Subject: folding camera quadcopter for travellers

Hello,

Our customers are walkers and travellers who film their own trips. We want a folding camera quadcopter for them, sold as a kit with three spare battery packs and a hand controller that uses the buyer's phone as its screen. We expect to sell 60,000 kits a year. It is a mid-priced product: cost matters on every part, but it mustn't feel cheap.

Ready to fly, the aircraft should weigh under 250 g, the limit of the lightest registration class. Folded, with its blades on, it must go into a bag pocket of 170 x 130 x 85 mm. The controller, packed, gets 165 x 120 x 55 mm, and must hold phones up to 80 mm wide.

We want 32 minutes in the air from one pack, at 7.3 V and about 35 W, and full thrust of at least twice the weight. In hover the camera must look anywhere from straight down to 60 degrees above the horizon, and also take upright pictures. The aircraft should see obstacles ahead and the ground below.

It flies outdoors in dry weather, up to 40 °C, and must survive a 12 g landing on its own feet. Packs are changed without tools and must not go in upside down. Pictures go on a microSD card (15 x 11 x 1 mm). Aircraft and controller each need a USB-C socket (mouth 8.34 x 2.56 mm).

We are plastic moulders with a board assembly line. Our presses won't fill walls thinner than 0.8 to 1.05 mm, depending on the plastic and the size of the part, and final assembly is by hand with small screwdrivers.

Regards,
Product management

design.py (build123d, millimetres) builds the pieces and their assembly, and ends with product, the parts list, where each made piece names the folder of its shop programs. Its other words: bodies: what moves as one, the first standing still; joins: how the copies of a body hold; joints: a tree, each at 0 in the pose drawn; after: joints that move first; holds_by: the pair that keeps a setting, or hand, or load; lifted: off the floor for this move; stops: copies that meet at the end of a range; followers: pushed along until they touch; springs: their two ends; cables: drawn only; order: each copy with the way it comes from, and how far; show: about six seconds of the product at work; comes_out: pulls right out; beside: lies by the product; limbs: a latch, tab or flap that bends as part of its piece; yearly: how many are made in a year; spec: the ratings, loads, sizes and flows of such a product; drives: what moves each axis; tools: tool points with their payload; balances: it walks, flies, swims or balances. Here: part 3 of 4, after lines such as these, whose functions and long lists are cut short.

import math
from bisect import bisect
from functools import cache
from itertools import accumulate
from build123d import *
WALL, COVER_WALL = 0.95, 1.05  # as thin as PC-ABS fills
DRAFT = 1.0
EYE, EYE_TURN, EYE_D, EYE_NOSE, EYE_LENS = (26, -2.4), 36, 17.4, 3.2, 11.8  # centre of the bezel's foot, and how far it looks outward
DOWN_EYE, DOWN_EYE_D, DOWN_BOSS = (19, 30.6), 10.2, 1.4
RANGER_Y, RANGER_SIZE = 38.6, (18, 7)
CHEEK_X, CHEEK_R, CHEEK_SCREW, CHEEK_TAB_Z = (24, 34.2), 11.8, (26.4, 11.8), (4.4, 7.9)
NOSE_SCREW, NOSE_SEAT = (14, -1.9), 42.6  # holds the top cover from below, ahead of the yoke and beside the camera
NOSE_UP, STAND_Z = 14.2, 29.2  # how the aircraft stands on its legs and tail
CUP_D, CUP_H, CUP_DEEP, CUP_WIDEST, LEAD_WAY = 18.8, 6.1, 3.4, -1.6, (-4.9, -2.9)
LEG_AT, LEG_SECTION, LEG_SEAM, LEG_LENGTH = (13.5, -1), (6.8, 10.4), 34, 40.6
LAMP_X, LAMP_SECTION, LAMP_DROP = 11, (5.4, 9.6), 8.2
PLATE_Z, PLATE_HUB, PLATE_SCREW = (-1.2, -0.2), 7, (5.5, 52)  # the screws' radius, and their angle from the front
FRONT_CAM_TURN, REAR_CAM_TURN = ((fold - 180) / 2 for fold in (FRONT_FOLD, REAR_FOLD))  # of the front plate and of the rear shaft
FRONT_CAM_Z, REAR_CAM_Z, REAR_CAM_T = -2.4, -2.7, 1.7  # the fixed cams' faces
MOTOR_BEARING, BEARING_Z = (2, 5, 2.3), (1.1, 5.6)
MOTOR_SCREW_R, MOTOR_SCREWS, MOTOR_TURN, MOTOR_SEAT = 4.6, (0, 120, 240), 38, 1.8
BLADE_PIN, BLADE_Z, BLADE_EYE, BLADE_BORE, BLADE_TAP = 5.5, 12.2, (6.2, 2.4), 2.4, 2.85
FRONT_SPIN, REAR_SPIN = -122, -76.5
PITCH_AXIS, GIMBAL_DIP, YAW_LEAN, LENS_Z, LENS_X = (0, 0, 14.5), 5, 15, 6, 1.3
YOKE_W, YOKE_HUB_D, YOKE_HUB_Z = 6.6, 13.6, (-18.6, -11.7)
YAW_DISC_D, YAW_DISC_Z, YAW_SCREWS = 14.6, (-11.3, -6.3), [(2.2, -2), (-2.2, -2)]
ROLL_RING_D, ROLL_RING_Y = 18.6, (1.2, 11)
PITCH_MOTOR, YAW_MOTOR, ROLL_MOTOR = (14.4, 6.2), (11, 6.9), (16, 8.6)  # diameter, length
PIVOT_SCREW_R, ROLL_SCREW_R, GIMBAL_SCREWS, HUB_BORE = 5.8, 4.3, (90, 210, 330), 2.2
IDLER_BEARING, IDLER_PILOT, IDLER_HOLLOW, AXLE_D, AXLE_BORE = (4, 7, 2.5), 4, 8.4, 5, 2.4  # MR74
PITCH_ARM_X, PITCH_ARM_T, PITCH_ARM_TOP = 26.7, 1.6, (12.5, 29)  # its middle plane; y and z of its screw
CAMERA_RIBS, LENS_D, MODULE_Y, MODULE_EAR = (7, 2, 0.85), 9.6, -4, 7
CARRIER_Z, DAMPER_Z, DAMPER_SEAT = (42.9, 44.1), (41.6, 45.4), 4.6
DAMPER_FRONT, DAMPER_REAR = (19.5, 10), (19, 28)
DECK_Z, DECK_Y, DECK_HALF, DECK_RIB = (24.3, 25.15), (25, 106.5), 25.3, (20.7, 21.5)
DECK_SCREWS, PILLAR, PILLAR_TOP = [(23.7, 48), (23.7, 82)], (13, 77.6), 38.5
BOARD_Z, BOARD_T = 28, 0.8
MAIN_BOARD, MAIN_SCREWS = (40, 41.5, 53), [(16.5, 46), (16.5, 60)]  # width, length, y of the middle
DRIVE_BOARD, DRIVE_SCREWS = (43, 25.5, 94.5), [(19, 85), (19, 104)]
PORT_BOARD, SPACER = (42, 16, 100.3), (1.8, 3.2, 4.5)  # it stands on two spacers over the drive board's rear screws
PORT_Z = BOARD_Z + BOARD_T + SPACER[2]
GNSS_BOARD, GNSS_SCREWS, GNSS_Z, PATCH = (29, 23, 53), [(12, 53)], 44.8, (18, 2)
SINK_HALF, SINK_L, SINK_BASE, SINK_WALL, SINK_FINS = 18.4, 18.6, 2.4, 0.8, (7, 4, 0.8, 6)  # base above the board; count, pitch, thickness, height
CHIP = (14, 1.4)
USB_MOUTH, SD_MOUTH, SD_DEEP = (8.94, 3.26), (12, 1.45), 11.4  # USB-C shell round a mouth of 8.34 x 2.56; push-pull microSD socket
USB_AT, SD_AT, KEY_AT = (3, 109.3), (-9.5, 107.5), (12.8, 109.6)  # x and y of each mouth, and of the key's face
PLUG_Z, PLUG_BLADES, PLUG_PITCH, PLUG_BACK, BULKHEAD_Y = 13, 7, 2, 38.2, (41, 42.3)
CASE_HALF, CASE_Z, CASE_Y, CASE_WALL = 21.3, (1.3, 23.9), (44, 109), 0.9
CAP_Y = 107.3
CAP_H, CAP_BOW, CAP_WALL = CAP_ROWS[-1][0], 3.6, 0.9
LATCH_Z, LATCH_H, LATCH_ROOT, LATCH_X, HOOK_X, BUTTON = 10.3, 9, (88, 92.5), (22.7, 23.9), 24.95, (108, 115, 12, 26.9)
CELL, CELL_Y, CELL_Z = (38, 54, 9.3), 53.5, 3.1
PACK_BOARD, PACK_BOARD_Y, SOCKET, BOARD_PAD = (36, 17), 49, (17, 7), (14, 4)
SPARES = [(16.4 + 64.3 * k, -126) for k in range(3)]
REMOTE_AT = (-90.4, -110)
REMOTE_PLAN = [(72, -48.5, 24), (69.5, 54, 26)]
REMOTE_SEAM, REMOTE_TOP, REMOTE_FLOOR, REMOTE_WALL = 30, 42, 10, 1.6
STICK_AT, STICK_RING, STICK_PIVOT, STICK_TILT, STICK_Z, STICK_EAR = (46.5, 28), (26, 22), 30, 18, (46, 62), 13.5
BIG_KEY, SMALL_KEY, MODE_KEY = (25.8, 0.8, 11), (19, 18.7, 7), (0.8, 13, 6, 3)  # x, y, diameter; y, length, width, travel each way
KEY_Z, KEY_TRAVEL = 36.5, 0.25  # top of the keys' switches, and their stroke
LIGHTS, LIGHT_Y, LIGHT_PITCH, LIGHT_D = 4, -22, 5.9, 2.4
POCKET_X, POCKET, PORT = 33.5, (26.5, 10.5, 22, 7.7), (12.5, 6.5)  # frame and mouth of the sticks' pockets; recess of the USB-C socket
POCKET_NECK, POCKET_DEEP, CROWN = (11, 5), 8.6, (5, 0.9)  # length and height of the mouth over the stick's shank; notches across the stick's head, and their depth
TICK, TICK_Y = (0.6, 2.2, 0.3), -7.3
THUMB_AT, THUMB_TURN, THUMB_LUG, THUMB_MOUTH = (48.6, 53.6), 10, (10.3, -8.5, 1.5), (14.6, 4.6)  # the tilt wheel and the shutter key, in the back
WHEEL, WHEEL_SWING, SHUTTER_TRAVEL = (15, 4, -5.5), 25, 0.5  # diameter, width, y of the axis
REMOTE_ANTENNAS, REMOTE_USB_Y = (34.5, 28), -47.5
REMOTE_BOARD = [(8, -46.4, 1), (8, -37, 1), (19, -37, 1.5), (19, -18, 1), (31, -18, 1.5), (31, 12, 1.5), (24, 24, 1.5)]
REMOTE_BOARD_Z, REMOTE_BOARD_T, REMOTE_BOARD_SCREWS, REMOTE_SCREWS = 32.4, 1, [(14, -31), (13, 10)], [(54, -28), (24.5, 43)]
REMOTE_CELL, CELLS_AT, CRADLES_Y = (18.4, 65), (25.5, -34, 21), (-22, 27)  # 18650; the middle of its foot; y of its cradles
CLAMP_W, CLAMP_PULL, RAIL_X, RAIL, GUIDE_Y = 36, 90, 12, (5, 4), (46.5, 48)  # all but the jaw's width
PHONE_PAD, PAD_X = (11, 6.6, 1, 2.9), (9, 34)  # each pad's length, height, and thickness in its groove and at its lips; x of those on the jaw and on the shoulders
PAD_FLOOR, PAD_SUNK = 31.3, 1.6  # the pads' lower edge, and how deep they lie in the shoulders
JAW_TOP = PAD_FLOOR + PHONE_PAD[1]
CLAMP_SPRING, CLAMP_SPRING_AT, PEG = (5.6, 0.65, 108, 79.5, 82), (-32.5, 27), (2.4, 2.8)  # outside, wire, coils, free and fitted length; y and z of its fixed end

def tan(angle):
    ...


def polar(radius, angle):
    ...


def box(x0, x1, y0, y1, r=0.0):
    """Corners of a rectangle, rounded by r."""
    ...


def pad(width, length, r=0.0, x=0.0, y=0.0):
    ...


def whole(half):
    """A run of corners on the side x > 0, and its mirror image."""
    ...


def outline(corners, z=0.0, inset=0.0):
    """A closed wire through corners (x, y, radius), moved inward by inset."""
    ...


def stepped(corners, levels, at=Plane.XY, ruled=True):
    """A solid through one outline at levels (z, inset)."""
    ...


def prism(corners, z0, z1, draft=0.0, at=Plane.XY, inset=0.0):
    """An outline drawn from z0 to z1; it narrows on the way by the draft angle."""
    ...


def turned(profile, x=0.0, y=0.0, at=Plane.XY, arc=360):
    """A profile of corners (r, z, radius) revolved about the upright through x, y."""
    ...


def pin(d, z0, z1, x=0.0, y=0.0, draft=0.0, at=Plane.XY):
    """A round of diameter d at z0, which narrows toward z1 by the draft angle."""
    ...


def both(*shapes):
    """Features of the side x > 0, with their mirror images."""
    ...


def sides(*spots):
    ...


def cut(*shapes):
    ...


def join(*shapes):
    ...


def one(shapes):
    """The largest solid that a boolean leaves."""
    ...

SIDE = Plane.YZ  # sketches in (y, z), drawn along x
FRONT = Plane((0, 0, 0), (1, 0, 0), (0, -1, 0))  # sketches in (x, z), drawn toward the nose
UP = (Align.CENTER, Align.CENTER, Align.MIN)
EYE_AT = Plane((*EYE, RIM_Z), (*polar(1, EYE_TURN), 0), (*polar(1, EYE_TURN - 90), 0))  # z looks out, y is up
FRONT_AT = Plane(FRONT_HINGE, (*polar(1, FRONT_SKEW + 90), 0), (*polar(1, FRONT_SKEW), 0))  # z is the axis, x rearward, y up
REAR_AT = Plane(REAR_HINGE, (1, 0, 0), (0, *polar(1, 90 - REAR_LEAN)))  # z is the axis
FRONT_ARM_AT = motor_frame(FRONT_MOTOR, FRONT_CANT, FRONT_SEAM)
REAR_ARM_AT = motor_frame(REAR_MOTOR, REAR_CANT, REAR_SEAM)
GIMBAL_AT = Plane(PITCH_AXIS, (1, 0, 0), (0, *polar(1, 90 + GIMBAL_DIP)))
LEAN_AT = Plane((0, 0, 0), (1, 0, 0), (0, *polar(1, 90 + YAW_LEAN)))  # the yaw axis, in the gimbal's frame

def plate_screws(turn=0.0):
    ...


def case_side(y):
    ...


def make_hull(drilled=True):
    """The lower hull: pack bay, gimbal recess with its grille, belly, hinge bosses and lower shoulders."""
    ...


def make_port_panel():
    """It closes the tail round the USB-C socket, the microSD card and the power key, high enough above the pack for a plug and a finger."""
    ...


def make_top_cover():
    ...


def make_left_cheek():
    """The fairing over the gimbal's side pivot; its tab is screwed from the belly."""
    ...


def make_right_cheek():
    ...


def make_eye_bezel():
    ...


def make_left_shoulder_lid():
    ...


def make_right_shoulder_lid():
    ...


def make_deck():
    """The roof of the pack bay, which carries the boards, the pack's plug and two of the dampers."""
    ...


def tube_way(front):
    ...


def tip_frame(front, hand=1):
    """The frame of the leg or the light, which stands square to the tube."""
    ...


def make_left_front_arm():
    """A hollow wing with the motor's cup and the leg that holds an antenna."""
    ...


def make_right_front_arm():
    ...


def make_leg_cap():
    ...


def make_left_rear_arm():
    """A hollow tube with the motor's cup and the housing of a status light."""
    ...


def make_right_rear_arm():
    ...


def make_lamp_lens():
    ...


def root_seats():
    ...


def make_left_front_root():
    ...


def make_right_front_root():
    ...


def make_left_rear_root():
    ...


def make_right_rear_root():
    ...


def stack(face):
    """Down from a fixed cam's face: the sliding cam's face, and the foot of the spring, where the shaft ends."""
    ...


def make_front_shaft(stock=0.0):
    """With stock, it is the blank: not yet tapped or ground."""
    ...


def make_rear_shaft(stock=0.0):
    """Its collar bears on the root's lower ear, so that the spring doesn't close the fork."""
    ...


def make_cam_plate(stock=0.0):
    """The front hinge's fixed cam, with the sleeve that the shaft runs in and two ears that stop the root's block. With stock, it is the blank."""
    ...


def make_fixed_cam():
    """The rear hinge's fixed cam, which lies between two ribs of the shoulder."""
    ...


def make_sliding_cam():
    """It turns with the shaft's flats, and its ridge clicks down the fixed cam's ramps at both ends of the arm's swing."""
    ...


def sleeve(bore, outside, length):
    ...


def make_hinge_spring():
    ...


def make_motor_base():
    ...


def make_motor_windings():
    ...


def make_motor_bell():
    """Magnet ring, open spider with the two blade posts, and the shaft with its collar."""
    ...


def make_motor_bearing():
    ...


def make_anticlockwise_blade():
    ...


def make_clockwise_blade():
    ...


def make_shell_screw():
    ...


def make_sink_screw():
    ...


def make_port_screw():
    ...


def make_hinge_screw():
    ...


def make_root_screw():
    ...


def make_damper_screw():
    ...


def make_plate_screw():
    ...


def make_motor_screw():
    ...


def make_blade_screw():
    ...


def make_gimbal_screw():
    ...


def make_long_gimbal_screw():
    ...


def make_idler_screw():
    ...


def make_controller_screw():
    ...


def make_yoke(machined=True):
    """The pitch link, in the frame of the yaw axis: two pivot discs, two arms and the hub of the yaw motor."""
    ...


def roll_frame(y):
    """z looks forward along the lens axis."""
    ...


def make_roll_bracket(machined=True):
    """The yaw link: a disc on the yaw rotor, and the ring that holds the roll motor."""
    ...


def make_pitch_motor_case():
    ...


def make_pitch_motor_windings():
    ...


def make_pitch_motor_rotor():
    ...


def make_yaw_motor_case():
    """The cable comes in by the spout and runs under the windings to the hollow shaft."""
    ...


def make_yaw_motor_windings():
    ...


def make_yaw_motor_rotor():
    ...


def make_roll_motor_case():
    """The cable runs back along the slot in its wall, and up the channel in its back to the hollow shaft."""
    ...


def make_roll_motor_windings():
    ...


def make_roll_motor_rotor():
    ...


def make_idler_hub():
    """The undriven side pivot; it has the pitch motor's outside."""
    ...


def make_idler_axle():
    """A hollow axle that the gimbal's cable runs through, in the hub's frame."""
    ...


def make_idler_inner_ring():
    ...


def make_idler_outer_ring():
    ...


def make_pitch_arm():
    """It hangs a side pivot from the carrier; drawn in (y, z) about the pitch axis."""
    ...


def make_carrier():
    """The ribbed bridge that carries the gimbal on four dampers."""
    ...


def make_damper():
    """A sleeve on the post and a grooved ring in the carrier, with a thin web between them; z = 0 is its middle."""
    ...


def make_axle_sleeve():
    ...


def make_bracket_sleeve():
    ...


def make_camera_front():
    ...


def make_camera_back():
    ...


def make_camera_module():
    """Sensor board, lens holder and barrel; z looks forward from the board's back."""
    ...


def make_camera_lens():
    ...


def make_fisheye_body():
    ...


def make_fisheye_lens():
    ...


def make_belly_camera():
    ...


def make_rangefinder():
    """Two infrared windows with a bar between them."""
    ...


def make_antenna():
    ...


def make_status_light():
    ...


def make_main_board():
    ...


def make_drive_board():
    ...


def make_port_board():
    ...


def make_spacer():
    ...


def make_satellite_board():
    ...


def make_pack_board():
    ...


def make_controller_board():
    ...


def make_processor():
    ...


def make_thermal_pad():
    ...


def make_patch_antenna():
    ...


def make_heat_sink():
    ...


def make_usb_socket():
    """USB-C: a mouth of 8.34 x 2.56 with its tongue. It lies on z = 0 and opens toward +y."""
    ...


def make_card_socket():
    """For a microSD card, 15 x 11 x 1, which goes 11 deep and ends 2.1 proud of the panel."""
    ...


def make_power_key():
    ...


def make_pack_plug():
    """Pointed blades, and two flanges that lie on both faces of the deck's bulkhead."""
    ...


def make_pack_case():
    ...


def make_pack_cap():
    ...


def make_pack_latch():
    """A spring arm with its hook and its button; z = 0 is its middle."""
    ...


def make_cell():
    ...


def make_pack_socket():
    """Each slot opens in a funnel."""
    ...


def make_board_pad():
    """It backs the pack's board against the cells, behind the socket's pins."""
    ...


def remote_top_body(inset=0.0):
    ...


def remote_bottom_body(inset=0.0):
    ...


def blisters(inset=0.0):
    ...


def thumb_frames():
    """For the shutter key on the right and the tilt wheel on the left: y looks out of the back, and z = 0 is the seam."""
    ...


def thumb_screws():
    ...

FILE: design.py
def remote_mouths():
    """Across the seam: the sticks' pockets, the USB-C socket with its recess and the board's tongue, the tilt wheel and the shutter key."""
    front, port = -REMOTE_PLAN[0][1], REMOTE_BOARD_Z - USB_MOUTH[1] / 2
    return [*both(prism(pad(POCKET[0] + 0.1, POCKET[1] + 0.1, 2.5, POCKET_X, REMOTE_SEAM - 0.5), front - 4, front + 2, at=FRONT)),
            prism(pad(*PORT, 2.5, y=port), front - 0.7, front + 2, at=FRONT), prism(pad(USB_MOUTH[0] + 0.3, USB_MOUTH[1] + 0.3, 1.5, y=port), front - 4, front + 2, at=FRONT),
            prism(pad(2 * REMOTE_BOARD[0][0] + 0.4, 4, 0.5, y=REMOTE_BOARD[0][1] + 1.8), REMOTE_SEAM - 1, REMOTE_BOARD_Z + REMOTE_BOARD_T + 0.2, 0.6),
            *(at * prism(pad(*THUMB_MOUTH, 0.5), -2, 4.6, at=FRONT) for at in thumb_frames())]


def stick_screws():
    return [(STICK_AT[0] + way * STICK_EAR, STICK_AT[1] - way * STICK_EAR) for way in (1, -1)]


def cell_seat():
    return pin(REMOTE_CELL[0] + 0.1, -30, 30, CELLS_AT[0], CELLS_AT[2], at=FRONT)


def light_spots():
    return [((k - (LIGHTS - 1) / 2) * LIGHT_PITCH, LIGHT_Y) for k in range(LIGHTS)]


def pad_pockets(grow=0.0):
    """Recesses in the back: one that the jaw's pads lie in when it is shut, and one in each shoulder for the pad that the jaw presses the phone into."""
    half, back = PHONE_PAD[0] / 2 + 0.5, REMOTE_PLAN[1][1]
    plans = [box(-PAD_X[0] - half, PAD_X[0] + half, back - PHONE_PAD[3] - 0.2, back + 3), *(box(x - half, x + half, back - PAD_SUNK, back + 3) for x in (PAD_X[1], -PAD_X[1]))]
    return [prism(plan, PAD_FLOOR - 0.3, REMOTE_TOP + 2, -0.6, inset=-grow) for plan in plans]


def make_controller_top():
    top, back, (outer, bore), (y, length, width, travel) = REMOTE_TOP, REMOTE_PLAN[1][1], STICK_RING, MODE_KEY
    bosses = [(*s, REMOTE_BOARD_Z + REMOTE_BOARD_T) for s in REMOTE_BOARD_SCREWS] + [(*s, STICK_PIVOT) for s in stick_screws()] + [(*s, REMOTE_SEAM) for s in REMOTE_SCREWS]
    bosses += [(*s, REMOTE_SEAM + THUMB_LUG[2]) for s in thumb_screws()]
    with BuildPart() as shell:
        join(remote_top_body(), *blisters())
        join(*both(turned([(0, top - 4), (outer / 2 + 5, top - 4), (outer / 2, top + 1.3, 1), (0, top + 1.3)], *STICK_AT), pin(BIG_KEY[2] + 5, top - 0.5, top + 0.6, *BIG_KEY[:2], draft=55)))
        join(prism(pad(length + 2 * travel + 5, width + 6, width / 2 + 2.9, y=y), top - 0.5, top + 0.6, 55))
        cut(remote_top_body(REMOTE_WALL))
        cut(*blisters(REMOTE_WALL))
        inside = one(remote_top_body(REMOTE_WALL / 2).fuse(*blisters(REMOTE_WALL / 2)))
        join(*both(*(one(pin(5, z, top, x, y, draft=-DRAFT) & inside) for x, y, z in bosses)))
        # the floor of the pads' recess and two ribs hold the clamp's rails down, and four more hold the cells in their cradles
        wall = back - PHONE_PAD[3] - 1.7
        guides = [prism(box(-RAIL_X - 5, RAIL_X + 5, wall, back), REMOTE_SEAM, top, -0.5), *both(prism(pad(1.1, 4, 0, RAIL_X, GUIDE_Y[0] + 2), REMOTE_SEAM, top, -0.5))]
        backings = both(prism(pad(PHONE_PAD[0] + 2.8, 2 * (PAD_SUNK + REMOTE_WALL), 0, PAD_X[1], back), REMOTE_SEAM, top, -0.5))
        join(*(one(rib & inside) for rib in guides + backings))
        join(*both(*(one(prism(pad(9.6, 1.1, 0, CELLS_AT[0] - 0.3, y), CELLS_AT[2] + 7.4, top - 1, -0.5) - cell_seat()) for y in CRADLES_Y)))
        cut(*pad_pockets(), *(prism(pad(*TICK[:2], 0.2, k * travel, TICK_Y), top - TICK[2], top + 1) for k in (-1, 0, 1)))
        cut(*both(*(pin(1.8, z - 1, z + 5.8, x, y, draft=0.55) for x, y, z in bosses)), *remote_mouths())
        cut(*both(turned([(0, top - 5), (bore / 2 + 3.8, top - 5), (bore / 2, top + 0.2), (bore / 2 + 0.6, top + 2), (0, top + 2)], *STICK_AT)))
        cut(*both(*(pin(d + 0.4, top - 3, top + 2, x, y) for x, y, d in (BIG_KEY, SMALL_KEY))), *(pin(LIGHT_D + 0.05, top - 3, top + 1, x, y) for x, y in light_spots()))
        cut(prism(pad(length + 2 * travel + 0.4, width + 0.4, width / 2, y=y), top - 3, top + 2))
    return shell.part


def remote_wells(grow=0.0):
    return both(*(pin(5 + grow, -1, REMOTE_SEAM - 1.5 + grow, x, y, draft=0.6) for x, y in REMOTE_SCREWS))


def rail_slots():
    """For the clamp's two rails and its spring."""
    slots = [*sides((RAIL_X, RAIL[0] + 0.3, RAIL[1] + 0.1)), (0, CLAMP_SPRING[0] + 1, REMOTE_SEAM - CLAMP_SPRING_AT[1] + CLAMP_SPRING[0] / 2 + 0.5)]
    return [prism(box(x - wide / 2, x + wide / 2, GUIDE_Y[0] - 1, REMOTE_PLAN[1][1] + 1), REMOTE_SEAM - deep, REMOTE_SEAM + 2, -0.55) for x, wide, deep in slots]


def make_controller_bottom():
    back, (cell_x, cell_y, cell_z), (hook, level) = REMOTE_PLAN[1][1], CELLS_AT, CLAMP_SPRING_AT
    with BuildPart() as shell:
        join(remote_bottom_body())
        cut(remote_bottom_body(REMOTE_WALL))
        # screw towers, cradles and end stops for the cells, braced guides for the clamp and the peg of its spring
        inner = [pin(7, REMOTE_SEAM, -1, x, y, draft=-0.6) for x, y in REMOTE_SCREWS] + [prism(pad(REMOTE_CELL[0] + 2.6, 1.2, 0, cell_x, y), cell_z - 0.5, 5, -0.5) for y in CRADLES_Y]
        inner += [prism(pad(10, 1.2, 0, cell_x, y), cell_z - 2.5, 5, -0.5) for y in (cell_y - 0.8, cell_y + REMOTE_CELL[1] + 0.8)]
        brace = RAIL_X + RAIL[0] / 2 + 1.7
        inner += [prism([(RAIL_X - 5, GUIDE_Y[0]), (brace + 1.4, GUIDE_Y[0]), (brace + 1.4, back), (brace, back), (brace, GUIDE_Y[1]), (RAIL_X - 5, GUIDE_Y[1])], REMOTE_SEAM - 0.2, 5, -0.5)]
        join(prism(box(-PEG[0] / 2 - 0.1, PEG[0] / 2 + 0.1, hook - PEG[1] - 0.1, hook + 8), level - CLAMP_SPRING[0] / 2 - 0.3, REMOTE_FLOOR + 1.2, -0.5))
        join(prism(pad(*PEG, 0.8, y=hook - PEG[1] / 2), level - 3.5, REMOTE_SEAM - 0.1))
        join(*both(*(one(rib & remote_bottom_body(REMOTE_WALL / 2)) for rib in inner)))
        cut(*remote_wells(), *both(*(pin(2.4, 20, 32, x, y) for x, y in REMOTE_SCREWS)), *remote_mouths())
        cut(*both(cell_seat()))
        cut(*rail_slots())
    return shell.part


def key_heights():
    return REMOTE_TOP + 1.3 - KEY_Z, REMOTE_TOP - REMOTE_WALL - 0.3 - KEY_Z


def key(d, length=0.0):
    """A hollow key with a flange under the shell, and a stem that stands on its switch at z = 0."""
    top, flange = key_heights()
    shape = pad(length or d, d, d / 2 - 0.01)
    with BuildPart() as part:
        join(stepped(shape, [(flange - 0.2, 0), (top - 0.5, 0.06), (top, 0.6)]), prism(pad((length or d) + 2 + 4 * MODE_KEY[3] * bool(length), d + 2, d / 2 + 0.9), flange - 1.2, flange))
        cut(prism(shape, flange - 2, top - 1.1, DRAFT, inset=1))
        join(pin(1.8, 0, top - 0.6, draft=-DRAFT))
    return part.part


def make_big_key():
    return key(BIG_KEY[2])


def make_small_key():
    return key(SMALL_KEY[2])


def make_mode_key():
    with BuildPart() as slider:
        join(key(MODE_KEY[2], MODE_KEY[1]))
        with BuildSketch(Plane.XY.offset(key_heights()[0] - 0.1)):
            with GridLocations(1.5, 1, 7, 1):
                Rectangle(0.55, MODE_KEY[1], rotation=-40)
            SlotOverall(MODE_KEY[1] - 1.6, MODE_KEY[2] - 1.6, mode=Mode.INTERSECT)
        extrude(amount=0.3)
    return slider.part


def make_key_switch():
    with BuildPart() as switch:
        join(prism(pad(6, 6, 0.4), 0, 2.3))
        cut(pin(3.04, 0.8 - KEY_TRAVEL, 3))
    return switch.part


def make_key_plunger():
    with BuildPart() as plunger:
        join(pin(3, 0.8, KEY_Z - REMOTE_BOARD_Z - REMOTE_BOARD_T))
    return plunger.part


def make_mode_switch():
    with BuildPart() as switch:
        join(prism(pad(13, 4, 0.4), 0, 2))
        cut(prism(pad(3.4 + 2 * MODE_KEY[3], 3.04), 0.6, 3))
    return switch.part


def make_mode_slider():
    high = KEY_Z - REMOTE_BOARD_Z - REMOTE_BOARD_T
    with BuildPart() as slider:
        join(prism(pad(3.4, 3), 0.6, high + 1.5))
        cut(pin(1.86, high, high + 2))
    return slider.part


def make_light_guide():
    with BuildPart() as guide:
        join(turned([(0, 0), (LIGHT_D / 2, 0), (LIGHT_D / 2, -REMOTE_WALL), (1.8, -REMOTE_WALL), (1.8, -REMOTE_WALL - 1), (1.15, -REMOTE_WALL - 1), (1.05, -6.5), (0, -6.5)]))
    return guide.part


def pocket_mouth():
    """It grips the head, passes the collar at a notch, and leaves room for a nail beyond the thread."""
    (_, _, wide, high), (neck, low) = POCKET, POCKET_NECK
    x = wide / 2 - neck
    half = [(wide / 2, low / 2, 0.6), (x + 4.6, low / 2), (x + 4.6, low / 2 + 0.5), (x + 2.4, low / 2 + 0.5), (x + 2.4, low / 2), (x + 0.8, low / 2), (x - 1, high / 2), (-wide / 2, high / 2, 0.8)]
    return half + [(c[0], -c[1], *c[2:]) for c in reversed(half)]


def make_stick_pocket():
    """A soft liner that a stick is stowed in; z looks out of the controller."""
    w, h, mouth_w, mouth_h = POCKET
    with BuildPart() as liner:
        join(prism(pad(w, h, 2.5), -1.8, 0), prism(pad(mouth_w + 2.4, mouth_h + 2.4, 2), -1.8, -POCKET_DEEP - 1.2, DRAFT))
        cut(prism(pocket_mouth(), 0.1, -POCKET_DEEP, 0.5))
    return liner.part


def make_phone_pad():
    """A rubber jaw whose groove takes the phone's edge; it lies on z = 0."""
    length, high, root, lip = PHONE_PAD
    with BuildPart() as jaw:
        with BuildSketch(SIDE):
            add(Face(outline(whole([(high / 2, 0), (high / 2, lip), (high / 2 - 0.8, lip), (0.6, root)]))))
        extrude(amount=length / 2, both=True)
    return jaw.part


def make_phone_clamp():
    """A jaw on two rails, which pulls out of the controller's back against its spring."""
    back, low, top = REMOTE_PLAN[1][1], REMOTE_SEAM - RAIL[1], REMOTE_SEAM - 0.1
    x0, x1, end, hook = RAIL_X - RAIL[0] / 2, RAIL_X + RAIL[0] / 2, GUIDE_Y[0] - CLAMP_PULL - 0.05, CLAMP_SPRING_AT[0] + CLAMP_SPRING[4]
    with BuildPart() as clamp:
        join(prism(pad(CLAMP_W, 3, 1.4, y=back + 1.55), low, JAW_TOP, 0.6))
        cut(*both(prism([(CLAMP_W / 2 - 3.5, JAW_TOP + 1), (CLAMP_W / 2 + 1, JAW_TOP - 3.5), (CLAMP_W / 2 + 1, JAW_TOP + 1)], 1 - back, -back - 4, at=FRONT)))
        join(*both(prism([(x0, back + 1), (x0, end - 2.2), (x1 + 1.5, end - 2.2), (x1 + 1.5, end), (x1, end), (x1, back + 1)], low, top, 0.55)))
        join(prism(box(-2, 2, hook + 0.05, back + 1), low, low + 0.9), prism(pad(*PEG, 0.8, y=hook + PEG[1] / 2), low + 0.5, top))
    return clamp.part


def make_clamp_spring():
    outside, wire, _, _, fitted = CLAMP_SPRING
    return sleeve(outside - 2 * wire, outside, fitted)


def make_stick_base():
    """The stick unit's housing, about its pivot."""
    with BuildPart() as base:
        join(prism(pad(20, 20, 2), -12, -3), Rot(0, 0, -45) * prism(pad(2 * STICK_EAR * math.sqrt(2) + 5, 5, 2.4), -4, -1.2))
        join(*(pin(5, -1.2, 0, way * STICK_EAR, -way * STICK_EAR) for way in (1, -1)), pin(9, -3, 1))
        cut(Solid.make_sphere(3.05), turned([(0, 0), (3, 0.5), (6, 3), (0, 3)]), *(pin(2.4, -5, 1, way * STICK_EAR, -way * STICK_EAR) for way in (1, -1)))
        cut(*(pin(4.4, -5, -1.2, way * STICK_EAR, -way * STICK_EAR) for way in (1, -1)))
    return base.part


def make_stick_dome():
    r = STICK_Z[0] - STICK_PIVOT - 0.6
    with BuildPart() as lever:
        join(one(one(Solid.make_sphere(r) - Solid.make_sphere(r - 0.8)) & turned([(0, 0), (20, 10.5), (20, 20), (0, 20)])), Solid.make_sphere(3), pin(2.6, 0, r - 5), pin(5, r - 6, r + 0.6))
        cut(pin(3, r - 4, r + 1))  # M3
    return lever.part


def thumb_bracket():
    """What the tilt wheel's unit and the shutter's stand on; two screws hang it in the top shell."""
    x, y, top = THUMB_LUG
    with BuildPart() as bracket:
        join(prism(pad(2 * x + 5, 5, 2.4, y=y), -5, -2.3), prism(pad(9, 7, 1, y=y + 1.5), -6, -2.3), *both(pin(5, -2.3, top, x, y)))
        cut(*both(pin(2.4, -6, top + 1, x, y), pin(4.4, -6, 0, x, y)))
    return bracket.part


def make_wheel_base():
    with BuildPart() as base:
        join(thumb_bracket())
        cut(pin(3.04, -5.5, 0, 0, WHEEL[2]))
    return base.part


def make_tilt_wheel():
    size, wide, _ = WHEEL
    with BuildPart() as wheel:
        Cylinder(size / 2, wide)
        with PolarLocations(size / 2, 30):
            Box(0.7, 0.7, wide, rotation=(0, 0, 45), mode=Mode.SUBTRACT)
        join(pin(3, -5.5, 0))
    return wheel.part


def make_shutter_base():
    with BuildPart() as base:
        join(thumb_bracket(), prism(box(-3.5, 3.5, -9, -4, 0.4), -2.3, 2))
        cut(pin(2.54, 3, 7 + SHUTTER_TRAVEL, at=FRONT))
    return base.part


def make_shutter_key():
    with BuildPart() as key:
        join(prism(pad(THUMB_MOUTH[0] - 0.6, THUMB_MOUTH[1] - 0.6, 1), -1.2, 3, at=FRONT), pin(2.5, 2, 7, at=FRONT))
    return key.part


def stick_profile():
    top = STICK_Z[1] - STICK_Z[0]
    return [(0, -4), (1.2, -4), (1.5, -3.7), (1.5, -1), (1.1, -1), (1.1, 0), (2.6, 0), (2.6, 0.8), (1.6, 1.8), (1.6, top - 9.2), (4, top - 7.2), (4, top - 0.8), (3.2, top), (tan(60), top), (0, top - 1)]


def make_stick():
    """It screws into the dome with M3; its head is knurled, and notched to a crown."""
    with BuildPart() as stick:
        with BuildSketch(Plane.XZ):
            Polygon(*stick_profile(), align=None)
        revolve()
        count, deep = CROWN
        top = STICK_Z[1] - STICK_Z[0]
        cut(*(Rot(0, 0, k * 180 / count) * prism([(0, top - deep), (deep + 1, top + 1), (-deep - 1, top + 1)], -5, 5, at=FRONT) for k in range(count)))
    return stick.part


def make_controller_cell():
    with BuildPart() as cell:
        Cylinder(REMOTE_CELL[0] / 2, REMOTE_CELL[1] - 1.2, align=UP)
        chamfer(cell.edges().filter_by(GeomType.CIRCLE), 0.45)
        Cylinder(3.3, REMOTE_CELL[1], align=UP)
    return cell.part


# ---------------------------------------------------------------- where the pieces stand
AIR = Pos(0, 0, STAND_Z) * Rot(-NOSE_UP, 0, 0)
REMOTE = Pos(*REMOTE_AT)
FLIP = Rot(180, 0, 0)


def pair(at):
    """A frame on the aircraft's left, and its twin on the right, whose y is reversed."""
    origin, x, z = (Vector(-v.X, v.Y, v.Z) for v in (at.origin, at.x_dir, at.z_dir))
    return [AIR * at.location, AIR * Plane(origin, x, z).location]


HINGES = pair(FRONT_AT) + pair(REAR_AT)  # left front, right front, left rear, right rear
STACKS = [stack(face) for face in (FRONT_CAM_Z, FRONT_CAM_Z, REAR_CAM_Z, REAR_CAM_Z)]
ARMS = pair(FRONT_ARM_AT) + pair(REAR_ARM_AT)
HANDS = (1, -1, 1, -1)
MOTORS = [arm * Pos(0, 0, -CUP_DEEP) * Rot(0, 0, hand * MOTOR_TURN) for arm, hand in zip(ARMS, HANDS)]
PLATES = [at * Rot(0, 0, FRONT_CAM_TURN * hand) for at, hand in zip(HINGES[:2], HANDS)]
SHAFTS = HINGES[:2] + [at * Rot(0, 0, REAR_CAM_TURN * hand) for at, hand in zip(HINGES[2:], HANDS)]
TIPS = [ARMS[k] * tip_frame(k < 2, hand).location * Pos(0, 0, -LEG_SEAM if k < 2 else -LAMP_DROP) for k, hand in enumerate(HANDS)]
BELLS = [arm * Pos(0, 0, -CUP_DEEP) * Rot(0, 0, spin) for arm, spin in zip(ARMS, (FRONT_SPIN, -FRONT_SPIN, REAR_SPIN, -REAR_SPIN))]
BLADES = [bell * Rot(0, 0, turn) * Pos(BLADE_PIN, 0, BLADE_Z + 0.03) for bell in BELLS for turn in (0, 180)]
CLOCKWISE, ANTICLOCKWISE = (0, 1, 6, 7), (2, 3, 4, 5)
EYES = pair(EYE_AT)
GIMBAL = AIR * GIMBAL_AT.location
YOKE_AT = GIMBAL * LEAN_AT.location
CAMERA = GIMBAL * Pos(0, 0, LENS_Z)
PITCH_ARMS = [AIR * Pos(x, 0, PITCH_AXIS[2]) * SIDE.location for x in (PITCH_ARM_X, -PITCH_ARM_X)]
PITCH_CASE = PITCH_ARMS[0] * Pos(0, 0, -PITCH_ARM_T / 2) * Rot(0, 180, 0)
PITCH_ROTOR = YOKE_AT * Pos(PITCH_ARM_X - PITCH_ARM_T / 2, 0, 0) * SIDE.location * Rot(0, 180, 0)
IDLER = PITCH_ARMS[1] * Pos(0, 0, PITCH_ARM_T / 2)
IDLER_SEAT = IDLER * Pos(0, 0, PITCH_MOTOR[1] - IDLER_BEARING[2])
YAW_CASE = YOKE_AT * Pos(0, 0, YOKE_HUB_Z[0])
ROLL_CASE = GIMBAL * roll_frame(ROLL_RING_Y[0] + ROLL_MOTOR[1]).location
MODULE = CAMERA * Pos(LENS_X, MODULE_Y, 0) * FRONT.location
ON_BOARD = BOARD_Z + BOARD_T
MAIN = AIR * Pos(0, MAIN_BOARD[2], ON_BOARD)

ON_PORT, ON_REMOTE = PORT_Z + BOARD_T, REMOTE_BOARD_Z + REMOTE_BOARD_T
SPARE_TILT = math.degrees(math.atan((CAP_H - CASE_Z[1] + CASE_HALF - case_side(CASE_Y[0])) / (CAP_Y - CASE_Y[0])))
PACKS = [AIR] + [Pos(x, y, 0) * Rot(180 - SPARE_TILT, 0, 0) * Pos(0, -CAP_Y, -CAP_H) for x, y in SPARES]
STICKS = [REMOTE * Pos(side * STICK_AT[0], STICK_AT[1], STICK_PIVOT) * Rot(0, 0, turn) for side, turn in ((1, 0), (-1, 90))]
CLAMP_HOOK = REMOTE * Pos(0, *CLAMP_SPRING_AT) * Rot(-90, 0, 0)
KEYS = sides(BIG_KEY[:2], SMALL_KEY[:2])
SHUTTER_AT, WHEEL_AT = (REMOTE * at for at in thumb_frames())
PADS = [REMOTE * Pos(x, REMOTE_PLAN[1][1] + y, PAD_FLOOR + PHONE_PAD[1] / 2) * Rot(tilt, 0, 0) for x, y, tilt in sides((PAD_X[0], 0.14, 89.4), (PAD_X[1], -PAD_SUNK - 0.03, -89.4))]
REMOTE_AERIALS = [REMOTE * Pos(-15, y, REMOTE_TOP - REMOTE_WALL - 0.3) * Rot(0, 90, 0) for y in REMOTE_ANTENNAS]


def spots(places, z, turn=Rot(0, 0, 0), frame=AIR):
    """Both sides' places at one height."""
    return [frame * Pos(x, y, z) * turn for x, y in sides(*places)]


if __name__ == "__main__":
    (antenna, leg_cap, lamp_lens, status_light, front_shaft, rear_shaft, cam_plate, fixed_cam, sliding_cam, spring, hinge_screw) = (
        make_antenna(), make_leg_cap(), make_lamp_lens(), make_status_light(), make_front_shaft(), make_rear_shaft(), make_cam_plate(), make_fixed_cam(),
        make_sliding_cam(), make_hinge_spring(), make_hinge_screw())
    motor_base, motor_windings, bell, bearing = make_motor_base(), make_motor_windings(), make_motor_bell(), make_motor_bearing()
    clockwise, anticlockwise = make_clockwise_blade(), make_anticlockwise_blade()
    shell_screw, sink_screw, root_screw, damper_screw, plate_screw = make_shell_screw(), make_sink_screw(), make_root_screw(), make_damper_screw(), make_plate_screw()
    motor_screw, blade_screw, gimbal_screw, remote_screw = make_motor_screw(), make_blade_screw(), make_gimbal_screw(), make_controller_screw()
    bezel, fisheye, fisheye_lens, belly_camera = make_eye_bezel(), make_fisheye_body(), make_fisheye_lens(), make_belly_camera()
    pitch_arm, idler_screw, long_gimbal_screw, damper = make_pitch_arm(), make_idler_screw(), make_long_gimbal_screw(), make_damper()
    usb_socket, key_switch, key_plunger = make_usb_socket(), make_key_switch(), make_key_plunger()
    case, cap, latch, cell, pack_board, pack_socket = make_pack_case(), make_pack_cap(), make_pack_latch(), make_cell(), make_pack_board(), make_pack_socket()
    stick_base, stick_dome, stick, big_key, small_key = make_stick_base(), make_stick_dome(), make_stick(), make_big_key(), make_small_key()
    light_guide, stick_pocket, remote_cell, phone_pad = make_light_guide(), make_stick_pocket(), make_controller_cell(), make_phone_pad()
    spacer, port_screw, board_pad = make_spacer(), make_port_screw(), make_board_pad()
    assembly = Compound(children=[
        AIR * make_hull(),  # Hull-1
        AIR * make_top_cover(),  # Top cover-1
        AIR * make_left_cheek(),  # Left cheek-1
        AIR * make_right_cheek(),  # Right cheek-1
        AIR * make_left_shoulder_lid(),  # Left shoulder lid-1
        AIR * make_right_shoulder_lid(),  # Right shoulder lid-1
        *[at * bezel for at in EYES],  # Eye bezel
        *[at * fisheye for at in EYES],  # Fisheye camera
        *[at * Pos(0, 0, EYE_NOSE) * fisheye_lens for at in EYES],  # Fisheye lens
        *[at * belly_camera for at in spots([DOWN_EYE], -DOWN_BOSS)],  # Belly camera
        AIR * Pos(0, RANGER_Y, 0) * make_rangefinder(),  # Rangefinder-1
        *[at * shell_screw for at in spots([CHEEK_SCREW], CHEEK_TAB_Z[0] - WALL, FLIP)],  # Cheek screw
        *[at * shell_screw for at in spots([NOSE_SCREW], NOSE_SEAT - WALL, FLIP) + spots([PILLAR], PILLAR_TOP - WALL, FLIP)],  # Cover screw
        AIR * make_deck(),  # Deck-1
        *[at * shell_screw for at in spots(DECK_SCREWS, DECK_Z[1])],  # Deck screw
        AIR * make_pack_plug(),  # Pack plug-1
        MAIN * Pos(0, 0, -BOARD_T) * make_main_board(),  # Main board-1
        MAIN * make_processor(),  # Processor-1
        MAIN * Pos(0, 0, CHIP[1]) * make_thermal_pad(),  # Thermal pad-1
        MAIN * make_heat_sink(),  # Heat sink-1
        *[at * sink_screw for at in spots(MAIN_SCREWS, ON_BOARD + SINK_WALL)],  # Sink screw
        AIR * Pos(0, DRIVE_BOARD[2], BOARD_Z) * make_drive_board(),  # Drive board-1
        *[at * spacer for at in spots(DRIVE_SCREWS[1:], ON_BOARD)],  # Spacer
        AIR * Pos(0, PORT_BOARD[2], PORT_Z) * make_port_board(),  # Port board-1
        *[at * port_screw for at in spots(DRIVE_SCREWS[1:], ON_PORT)],  # Port screw
        AIR * make_port_panel(),  # Port panel-1
        AIR * Pos(*USB_AT, ON_PORT) * usb_socket,  # USB socket-1
        AIR * Pos(*SD_AT, ON_PORT) * make_card_socket(),  # Card socket-1
        AIR * Pos(*KEY_AT, ON_PORT) * make_power_key(),  # Power key-1
        AIR * Pos(0, GNSS_BOARD[2], GNSS_Z) * make_satellite_board(),  # Satellite board-1
        AIR * Pos(0, GNSS_BOARD[2], GNSS_Z + BOARD_T) * make_patch_antenna(),  # Patch antenna-1
        *[at * shell_screw for at in spots(DRIVE_SCREWS[:1], ON_BOARD) + spots(GNSS_SCREWS, GNSS_Z, FLIP)],  # Board screw
        AIR * make_left_front_root(),  # Left front root-1
        AIR * make_right_front_root(),  # Right front root-1
        AIR * make_left_rear_root(),  # Left rear root-1
        AIR * make_right_rear_root(),  # Right rear root-1
        ARMS[0] * make_left_front_arm(),  # Left front arm-1
        ARMS[1] * make_right_front_arm(),  # Right front arm-1
        ARMS[2] * make_left_rear_arm(),  # Left rear arm-1
        ARMS[3] * make_right_rear_arm(),  # Right rear arm-1
        *[at * leg_cap for at in TIPS[:2]],  # Leg cap
        *[at * antenna for at in [tip * Pos(0, 0, -3) for tip in TIPS[:2]] + REMOTE_AERIALS],  # Antenna
        *[at * lamp_lens for at in TIPS[2:]],  # Lamp lens
        *[at * Pos(0, 0, 2.2) * status_light for at in TIPS[2:]],  # Status light
        *[at * front_shaft for at in HINGES[:2]],  # Front shaft
        *[at * rear_shaft for at in SHAFTS[2:]],  # Rear shaft
        *[at * cam_plate for at in PLATES],  # Cam plate
        *[at * Pos(0, 0, REAR_CAM_Z) * fixed_cam for at in HINGES[2:]],  # Fixed cam
        *[at * Pos(0, 0, z[0]) * sliding_cam for at, z in zip(SHAFTS, STACKS)],  # Sliding cam
        *[at * Pos(0, 0, z[1]) * spring for at, z in zip(HINGES, STACKS)],  # Hinge spring
        *[at * Pos(0, 0, z[1]) * FLIP * hinge_screw for at, z in zip(HINGES, STACKS)],  # Hinge screw
        *[at * Pos(x, y, PLATE_Z[1]) * plate_screw for at in PLATES for x, y in plate_screws()],  # Plate screw
        *[at * seat * root_screw for at in HINGES[:2] for seat in root_seats()],  # Root screw
        *[at * motor_base for at in MOTORS],  # Motor base
        *[at * motor_windings for at in MOTORS],  # Motor windings
        *[at * Pos(0, 0, z) * bearing for at in MOTORS for z in BEARING_Z],  # Motor bearing
        *[at * bell for at in BELLS],  # Motor bell
        *[at * Pos(*polar(MOTOR_SCREW_R, a), -MOTOR_SEAT) * FLIP * motor_screw for at in MOTORS for a in MOTOR_SCREWS],  # Motor screw
        *[BLADES[k] * clockwise for k in CLOCKWISE],  # Clockwise blade
        *[BLADES[k] * anticlockwise for k in ANTICLOCKWISE],  # Anticlockwise blade
        *[at * Pos(0, 0, BLADE_EYE[1] - 0.68) * blade_screw for at in BLADES],  # Blade screw
        AIR * make_carrier(),  # Carrier-1
        *[at * damper for at in spots([DAMPER_FRONT, DAMPER_REAR], sum(DAMPER_Z) / 2)],  # Damper
        *[at * damper_screw for at in spots([DAMPER_FRONT, DAMPER_REAR], DAMPER_Z[1])],  # Damper screw
        *[at * pitch_arm for at in PITCH_ARMS],  # Pitch arm
        *[at * shell_screw for at in spots([(PITCH_ARM_X, PITCH_ARM_TOP[0])], PITCH_ARM_TOP[1] + WALL)],  # Carrier screw
        PITCH_CASE * make_pitch_motor_case(),  # Pitch motor case-1
        PITCH_CASE * make_pitch_motor_windings(),  # Pitch motor windings-1
        PITCH_ROTOR * make_pitch_motor_rotor(),  # Pitch motor rotor-1
        *[PITCH_CASE * Pos(*polar(PIVOT_SCREW_R, a), -PITCH_ARM_T) * FLIP * gimbal_screw for a in GIMBAL_SCREWS],  # Pitch screw
        IDLER * make_idler_hub(),  # Idler hub-1
        IDLER_SEAT * make_idler_outer_ring(),  # Idler outer ring-1
        IDLER_SEAT * make_idler_inner_ring(),  # Idler inner ring-1
        IDLER * make_idler_axle(),  # Idler axle-1
        IDLER_SEAT * make_axle_sleeve(),  # Axle sleeve-1
        *[IDLER * Pos(*polar(PIVOT_SCREW_R, a), -PITCH_ARM_T) * FLIP * idler_screw for a in GIMBAL_SCREWS],  # Idler screw
        YOKE_AT * make_yoke(),  # Yoke-1
        YAW_CASE * make_yaw_motor_case(),  # Yaw motor case-1
        YAW_CASE * make_yaw_motor_windings(),  # Yaw motor windings-1
        YAW_CASE * make_yaw_motor_rotor(),  # Yaw motor rotor-1
        GIMBAL * make_roll_bracket(),  # Roll bracket-1
        YOKE_AT * Pos(0, HUB_BORE, YAW_DISC_Z[0] + 2.9) * make_bracket_sleeve(),  # Bracket sleeve-1
        *[YOKE_AT * Pos(x, y, YAW_DISC_Z[1]) * long_gimbal_screw for x, y in YAW_SCREWS],  # Yaw screw
        ROLL_CASE * make_roll_motor_case(),  # Roll motor case-1
        ROLL_CASE * make_roll_motor_windings(),  # Roll motor windings-1
        ROLL_CASE * make_roll_motor_rotor(),  # Roll motor rotor-1
        CAMERA * make_camera_back(),  # Camera back-1
        *[CAMERA * FRONT.location * Pos(*polar(ROLL_SCREW_R, a - 90), 0.6) * gimbal_screw for a in GIMBAL_SCREWS],  # Roll screw
        MODULE * make_camera_module(),  # Camera module-1
        MODULE * Pos(0, 0, 14.4) * make_camera_lens(),  # Camera lens-1
        *[MODULE * Pos(0, way * MODULE_EAR, 0.8) * long_gimbal_screw for way in (1, -1)],  # Module screw
        CAMERA * make_camera_front(),  # Camera front-1
        *[at * case for at in PACKS],  # Pack case
        *[at * cap for at in PACKS],  # Pack cap
        *[at * Pos(0, 0, LATCH_Z) * Rot(0, turn, 0) * latch for at in PACKS for turn in (0, 180)],  # Pack latch
        *[at * Pos(0, CELL_Y + CELL[1] / 2, CELL_Z + k * CELL[2]) * cell for at in PACKS for k in (0, 1)],  # Cell
        *[at * Pos(0, PACK_BOARD_Y, PLUG_Z) * Rot(-90, 0, 0) * pack_board for at in PACKS],  # Pack board
        *[at * pack_socket for at in PACKS],  # Pack socket
        *[at * Pos(0, PACK_BOARD_Y + BOARD_T, PLUG_Z) * Rot(-90, 0, 0) * board_pad for at in PACKS],  # Board pad
        REMOTE * make_controller_top(),  # Controller top-1
        REMOTE * make_controller_bottom(),  # Controller bottom-1
        REMOTE * Pos(0, 0, REMOTE_BOARD_Z) * make_controller_board(),  # Controller board-1
        REMOTE * Pos(0, REMOTE_USB_Y, REMOTE_BOARD_Z) * FLIP * usb_socket,  # USB socket-2
        *[REMOTE * Pos(x, y, ON_REMOTE) * key_switch for x, y in KEYS],  # Key switch
        *[REMOTE * Pos(x, y, ON_REMOTE) * key_plunger for x, y in KEYS],  # Key plunger
        REMOTE * Pos(0, MODE_KEY[0], ON_REMOTE) * make_mode_switch(),  # Mode switch-1
        REMOTE * Pos(0, MODE_KEY[0], ON_REMOTE) * make_mode_slider(),  # Mode slider-1
        *[REMOTE * Pos(x, y, KEY_Z) * big_key for x, y in KEYS[:2]],  # Big key
        *[REMOTE * Pos(x, y, KEY_Z) * small_key for x, y in KEYS[2:]],  # Small key
        REMOTE * Pos(0, MODE_KEY[0], KEY_Z) * make_mode_key(),  # Mode key-1
        *[REMOTE * Pos(x, y, REMOTE_TOP) * light_guide for x, y in light_spots()],  # Light guide
        *[REMOTE * Pos(side * POCKET_X, REMOTE_PLAN[0][1] + 0.2, REMOTE_SEAM - 0.5) * FRONT.location * Rot(0, 0, turn) * stick_pocket for side, turn in ((1, 0), (-1, 180))],  # Stick pocket
        SHUTTER_AT * make_shutter_base(),  # Shutter base-1
        SHUTTER_AT * make_shutter_key(),  # Shutter key-1
        WHEEL_AT * make_wheel_base(),  # Wheel base-1
        WHEEL_AT * Pos(0, WHEEL[2]) * make_tilt_wheel(),  # Tilt wheel-1
        *[at * phone_pad for at in PADS],  # Phone pad
        REMOTE * make_phone_clamp(),  # Phone clamp-1
        CLAMP_HOOK * make_clamp_spring(),  # Clamp spring-1
        *[at * stick_base for at in STICKS],  # Stick base
        *[at * stick_dome for at in STICKS],  # Stick dome
        *[at * Pos(0, 0, STICK_Z[0] - STICK_PIVOT) * stick for at in STICKS],  # Stick
        *[at * remote_cell for at in spots([CELLS_AT[:2]], CELLS_AT[2], Rot(-90, 0, 0), REMOTE)],  # Controller cell
        *[at * remote_screw for at in spots(REMOTE_BOARD_SCREWS, REMOTE_BOARD_Z, FLIP, REMOTE) + spots(stick_screws(), STICK_PIVOT - 1.2, FLIP, REMOTE)
          + spots(thumb_screws(), REMOTE_SEAM, FLIP, REMOTE) + spots(REMOTE_SCREWS, REMOTE_SEAM - 1.5, FLIP, REMOTE)],  # Controller screw
    ])


# ---------------------------------------------------------------- the product
def spot(frame, x=0.0, y=0.0, z=0.0):
    return [round(v, 3) for v in (frame * Pos(x, y, z)).position]


def way(frame, x=0.0, y=0.0, z=1.0):
    return [round(v, 5) for v in ((frame * Pos(x, y, z)).position - frame.position).normalized()]


def copies(name, *numbers):
    return [f"{name}-{k}" for k in numbers]


def share(name, k, each=1):
    """The copies that belong to the k-th arm, pack or stick."""
    return copies(name, *range(k * each + 1, (k + 1) * each + 1))


def made(name, material, finish, **more):
    return {name: {"folder": name.lower().replace(" ", "_"), "material": material, "finish": finish, **more}}


def bought(name, sold_as, material, finish, grams, *threads):
    return {name: {"bought": sold_as, "material": material, "finish": finish, "grams": grams, **({"threads": list(threads)} if threads else {})}}


def thread(male, d, pitch, z0, z1, x=0.0, y=0.0):
    return {"male": male, "d": d, "pitch": pitch, "from": [x, y, z0], "to": [x, y, z1]}


def screws(names, sold_as, d, pitch, length, start=0.0, head=0.0):
    grams = round(0.0078 * d * d * 0.7 * length + (head or 0.012 * d * d), 2)
    return {name + " screw": bought(name, sold_as, "steel", "blackened steel", grams, thread(True, d, pitch, -start, -length))[name] for name in names}


def put(names, frame=None, travel=0.0, x=0.0, y=0.0, z=1.0):
    names = [names] if isinstance(names, str) else names
    return {"put": names, "from": way(frame, x, y, z), "travel": travel} if frame else {"put": names}


def group(name, *steps):
    return {"group": name, "steps": list(steps)}


def hinge(name, on, moves, at, axis, **more):
    return {"name": name, "type": "hinge", "on": on, "moves": moves, "at": at, "axis": axis, **more}


GREY, LIGHT, DARK, BLACK, PACK_GREY = "#4f5052 plastic", "#a3a4a6 plastic", "#353638 plastic", "#161617 plastic", "#77787a plastic"
GREY_PAINT, BLACK_PAINT = "#4f5052 paint", "#141415 paint"
CORNERS = ["left front", "right front", "left rear", "right rear"]
ARM_NAMES, ROOT_NAMES = ([f"{corner.capitalize()} {piece}-1" for corner in CORNERS] for piece in ("arm", "root"))
SHAFT_NAMES, CAM_NAMES = copies("Front shaft", 1, 2) + copies("Rear shaft", 1, 2), copies("Cam plate", 1, 2) + copies("Fixed cam", 1, 2)
TIP_NAMES = [["Antenna-1", "Leg cap-1"], ["Antenna-2", "Leg cap-2"], ["Status light-1", "Lamp lens-1"], ["Status light-2", "Lamp lens-2"]]
BLADE_NAMES = [f"Clockwise blade-{CLOCKWISE.index(k) + 1}" if k in CLOCKWISE else f"Anticlockwise blade-{ANTICLOCKWISE.index(k) + 1}" for k in range(8)]
ROTOR_MOTOR = "brushless outrunner motor 1304, 2000 KV, 7.3 V 4 A, with blade posts"
PITCH_UNIT, YAW_UNIT, ROLL_UNIT = (f"brushless gimbal motor {d:g} x {length:g}, 7.3 V 0.3 A, hollow shaft, with two Hall sensors" for d, length in (PITCH_MOTOR, YAW_MOTOR, ROLL_MOTOR))
FISHEYE, CAMERA_UNIT, STICK_UNIT = "fisheye vision camera 3.3 V 0.2 W", "camera module 1/1.32 inch, f/1.7, with inertial sensor, 3.3 V 0.8 W", "two-axis Hall stick unit 3.3 V, spring centred"
KEY_UNIT, MODE_UNIT = "tactile switch 6 x 6 x 3.1, surface mount", "slide switch, three positions, surface mount"
WHEEL_UNIT, SHUTTER_UNIT, IDLER_UNIT = "Hall thumb wheel 3.3 V, spring centred, on a bracket", "two-stage shutter switch on a bracket", "miniature ball bearing MR74ZZ, 4 x 7 x 2.5"
KEY_NAMES = dict(zip(("right big key", "left big key", "right small key", "left small key"), copies("Big key", 1, 2) + copies("Small key", 1, 2)))
FOLD_SIGNS = (1, -1, -1, 1)
STOWED = (-160, 155)  # how far the front and rear rotors are turned for their blades to lie along the arm
SHOTS = [(-90, 0, 0), (40, 25, 0), (0, -25, -90), (0, 0, 0)]
LATCH_BEND, BLADE_SWING = 5.9, [-131.2, 165.5]


def motor_names(k):
    return share("Motor base", k) + share("Motor windings", k) + share("Motor bearing", k, 2)


def pack_names(k):
    return [n for name, each in (("Pack case", 1), ("Pack cap", 1), ("Pack latch", 2), ("Cell", 2), ("Pack board", 1), ("Pack socket", 1), ("Board pad", 1)) for n in share(name, k, each)]


def gimbal_motor(axis):
    return [f"{axis} motor {part}-1" for part in ("case", "windings", "rotor")]


def stowed(k):
    """The rotor turned, and its blades laid side by side."""
    return {f"{CORNERS[k]} rotor": STOWED[k // 2] * HANDS[k], f"blade {2 * k + 1}": 90 * HANDS[k], f"blade {2 * k + 2}": -90 * HANDS[k]}


def spun(turns):
    """Neighbouring rotors run opposite ways."""
    return {f"{corner} rotor": 360 * turns * sense for corner, sense in zip(CORNERS, (-1, 1, 1, -1))}


def hinge_steps(k):
    return [put(name, HINGES[k], 14, z=-1) for name in (CAM_NAMES[k], *share("Sliding cam", k), *share("Hinge spring", k), *share("Hinge screw", k))]


def arm_steps(k):
    at, tube_back = ARMS[k], -tube_way(k < 2)
    motor = motor_names(k) + share("Motor bell", k)
    arm = group(f"{CORNERS[k]} arm", put(ARM_NAMES[k]), group(f"{CORNERS[k]} tip", put(TIP_NAMES[k][1]), put(TIP_NAMES[k][0], TIPS[k], 8)), put(f"@{CORNERS[k]} tip", TIPS[k], 32, z=-1),
                put(motor, at, 8), put(share("Motor screw", k, 3), at, 8, z=-1), put(ROOT_NAMES[k], at, 10, tube_back.X, tube_back.Y * HANDS[k], tube_back.Z))
    if k >= 2:
        return [arm, put(f"@{CORNERS[k]} arm", HINGES[k], 20, x=1, z=0.5), put(SHAFT_NAMES[k], HINGES[k], 24), *hinge_steps(k), put(f"{CORNERS[k].split()[0].capitalize()} shoulder lid-1", HINGES[k], 4, z=-1)]
    return [group(f"{CORNERS[k]} hinge", put(SHAFT_NAMES[k]), *hinge_steps(k)), put(f"@{CORNERS[k]} hinge", HINGES[k], 14), put(share("Plate screw", k, 2), HINGES[k], 12),
            arm, put(f"@{CORNERS[k]} arm", HINGES[k], 10), *(put(name, HINGES[k] * seat, 9) for name, seat in zip(share("Root screw", k, 2), root_seats()))]


def pack_steps(k):
    """The cells' tabs are joined to the board in the open; then all goes into the case as one."""
    at, (low, high) = PACKS[k], share("Cell", k, 2)
    return [group(f"pack {k + 1} core", put(share("Pack board", k)), put(share("Pack socket", k), at, 4, y=-1, z=0), put(share("Board pad", k), at, 4, y=1, z=0), put(low, at, 6, y=1, z=0), put(high, at, 6, y=1, z=0)),
            group(f"pack {k + 1}", put(share("Pack case", k)), put(f"@pack {k + 1} core", at, 68, y=1, z=0),
                  *(put(name, at, 5, x=side, z=0) for name, side in zip(share("Pack latch", k, 2), (1, -1))), put(share("Pack cap", k), at, 14, y=1, z=0)),
            put(f"@pack {k + 1}", at, 66, y=1, z=0)]


GIMBAL_STEPS = [
    group("camera", put(gimbal_motor("Roll")), put("Camera back-1", CAMERA, 5, y=-1, z=0), put(copies("Roll screw", 1, 2, 3), CAMERA, 12, y=-1, z=0),
          put(["Camera module-1", "Camera lens-1"], CAMERA, 10, y=-1, z=0), put(copies("Module screw", 1, 2), CAMERA, 18, y=-1, z=0), put("Camera front-1", CAMERA, 14, y=-1, z=0)),
    group("idler", put("Idler hub-1"), put(["Idler outer ring-1", "Idler inner ring-1"], IDLER, 6), put("Idler axle-1", IDLER, 6), put("Axle sleeve-1", IDLER, 10)),
    group("bracket", put("Roll bracket-1"), put("Bracket sleeve-1", YOKE_AT, 9, z=-1)),
    group("gimbal", put("Yoke-1"), put(gimbal_motor("Yaw"), YOKE_AT, 14, z=-1), put("@bracket", YOKE_AT, 30), put(copies("Yaw screw", 1, 2), YOKE_AT, 5),
          put("@camera", CAMERA, 20, y=-1, z=0), put(gimbal_motor("Pitch"), AIR, 5, x=1, z=0), put("@idler", AIR, 5, x=-1, z=0),
          put("Pitch arm-1", AIR, 4, x=1, z=0), put(copies("Pitch screw", 1, 2, 3), AIR, 5, x=1, z=0), put("Pitch arm-2", AIR, 4, x=-1, z=0), put(copies("Idler screw", 1, 2, 3), AIR, 5, x=-1, z=0)),
    group("carrier", put("Carrier-1"), put(copies("Damper", 1, 2, 3, 4), AIR, 6)), put("@carrier", AIR, 22), put(copies("Damper screw", 1, 2, 3, 4), AIR, 8),
    put("@gimbal", AIR, 40, y=-1, z=0), put(copies("Carrier screw", 1, 2), AIR, 22), put("Left cheek-1", AIR, 12, x=1, z=0), put("Right cheek-1", AIR, 12, x=-1, z=0),
    put(copies("Cheek screw", 1, 2), AIR, 8, z=-1)]
BOARD_STEPS = [
    group("deck", put("Deck-1"), put("Pack plug-1", AIR, 10, z=-1)), put("@deck", AIR, 40), put(copies("Deck screw", 1, 2, 3, 4), AIR, 20),
    group("main board", put("Main board-1"), put("Processor-1", AIR, 3), put("Thermal pad-1", AIR, 3)), put("@main board", AIR, 22), put("Heat sink-1", AIR, 20), put(copies("Sink screw", 1, 2, 3, 4), AIR, 20),
    put("Drive board-1", AIR, 16), put(copies("Board screw", 1, 2), AIR, 14)]

COVER_STEPS = [
    group("port board", put("Port board-1"), put(["USB socket-1", "Card socket-1", "Power key-1"], AIR, 4), put("Port panel-1", AIR, 4, y=1, z=0)),
    put(copies("Spacer", 1, 2), AIR, 8), put("@port board", AIR, 10), put(copies("Port screw", 1, 2), AIR, 14),
    *(step for k, at in enumerate(EYES) for step in (put(share("Eye bezel", k), at, 5), put(share("Fisheye camera", k) + share("Fisheye lens", k), at, 10))),
    group("satellite board", put("Satellite board-1"), put("Patch antenna-1", AIR, 4)),
    group("cover", put("Top cover-1"), put("@satellite board", AIR, 18, z=-1), put(copies("Board screw", 3, 4), AIR, 18, z=-1)),
    put("@cover", AIR, 25), put(copies("Cover screw", 1, 2), AIR, 45, z=-1), put(copies("Cover screw", 3, 4), AIR, 42, z=-1)]
REMOTE_STEPS = [
    group("controller board", put("Controller board-1"), put(copies("Key switch", 1, 2, 3, 4) + copies("Key plunger", 1, 2, 3, 4), REMOTE, 5),
          put(["Mode switch-1", "Mode slider-1"], REMOTE, 5), put("USB socket-2", REMOTE, 5, z=-1)),
    group("controller top", put("Controller top-1"), put(copies("Light guide", 1, 2, 3, 4) + copies("Big key", 1, 2) + copies("Small key", 1, 2) + ["Mode key-1", *copies("Antenna", 3, 4)], REMOTE, 15, z=-1),
          put("@controller board", REMOTE, 12, z=-1), *(put(share("Stick base", k) + share("Stick dome", k), REMOTE, 20, z=-1) for k in (0, 1)),
          put(["Shutter base-1", "Shutter key-1"], REMOTE, 10, z=-1), put(["Wheel base-1", "Tilt wheel-1"], REMOTE, 10, z=-1), put(copies("Controller screw", *range(1, 13)), REMOTE, 18, z=-1),
          put(copies("Phone pad", 3, 4), REMOTE, 4, y=1, z=0)),
    group("controller", put("Controller bottom-1"), put(copies("Controller cell", 1, 2), REMOTE, 22), put(copies("Stick pocket", 1, 2), REMOTE, 10), put("Phone clamp-1", REMOTE, 10), put("Clamp spring-1", REMOTE, 8),
          put("@controller top", REMOTE, 16), put(copies("Controller screw", *range(13, 17)), REMOTE, 38, z=-1), put(copies("Stick", 1, 2), REMOTE, 6),
          put(copies("Phone pad", 1, 2), PADS[0], 10, y=1, z=0)),
    put("@controller", REMOTE, 20)]


def cable(d, *runs, finish="black rubber"):
    """Runs of (body, frame, points); the cable passes each point along the line between its neighbours."""
    held = [(body, (frame * Pos(*point)).position) for body, frame, points in runs for point in points]
    steps = [(b - a).normalized() for (_, a), (_, b) in zip(held, held[1:])]
    ways = [(a + b).normalized() for a, b in zip(steps[:1] + steps, steps + steps[-1:])]
    return {"d": d, "finish": finish, "through": [[body, [round(v, 2) for v in at], [round(v, 3) for v in along]] for (body, at), along in zip(held, ways)]}


def cores(lead, count=3):
    """A lead as its cores, side by side within its diameter."""
    aside, rings, d = Vector(0.6, 0.5, 0.6), [], lead["d"] / (1 + 1 / math.sin(math.pi / count))
    for body, at, along in lead["through"]:
        plane = Plane(at, aside - Vector(along) * aside.dot(Vector(along)), along)
        aside = plane.x_dir
        rings.append([[body, spot(plane.location, *polar((lead["d"] - d) / 2, angle)), along] for angle in range(0, 360, 360 // count)])
    return [{**lead, "d": round(d, 2), "through": list(core)} for core in zip(*rings)]


def sided(side, *points):
    return [(side * x, y, z) for x, y, z in points]
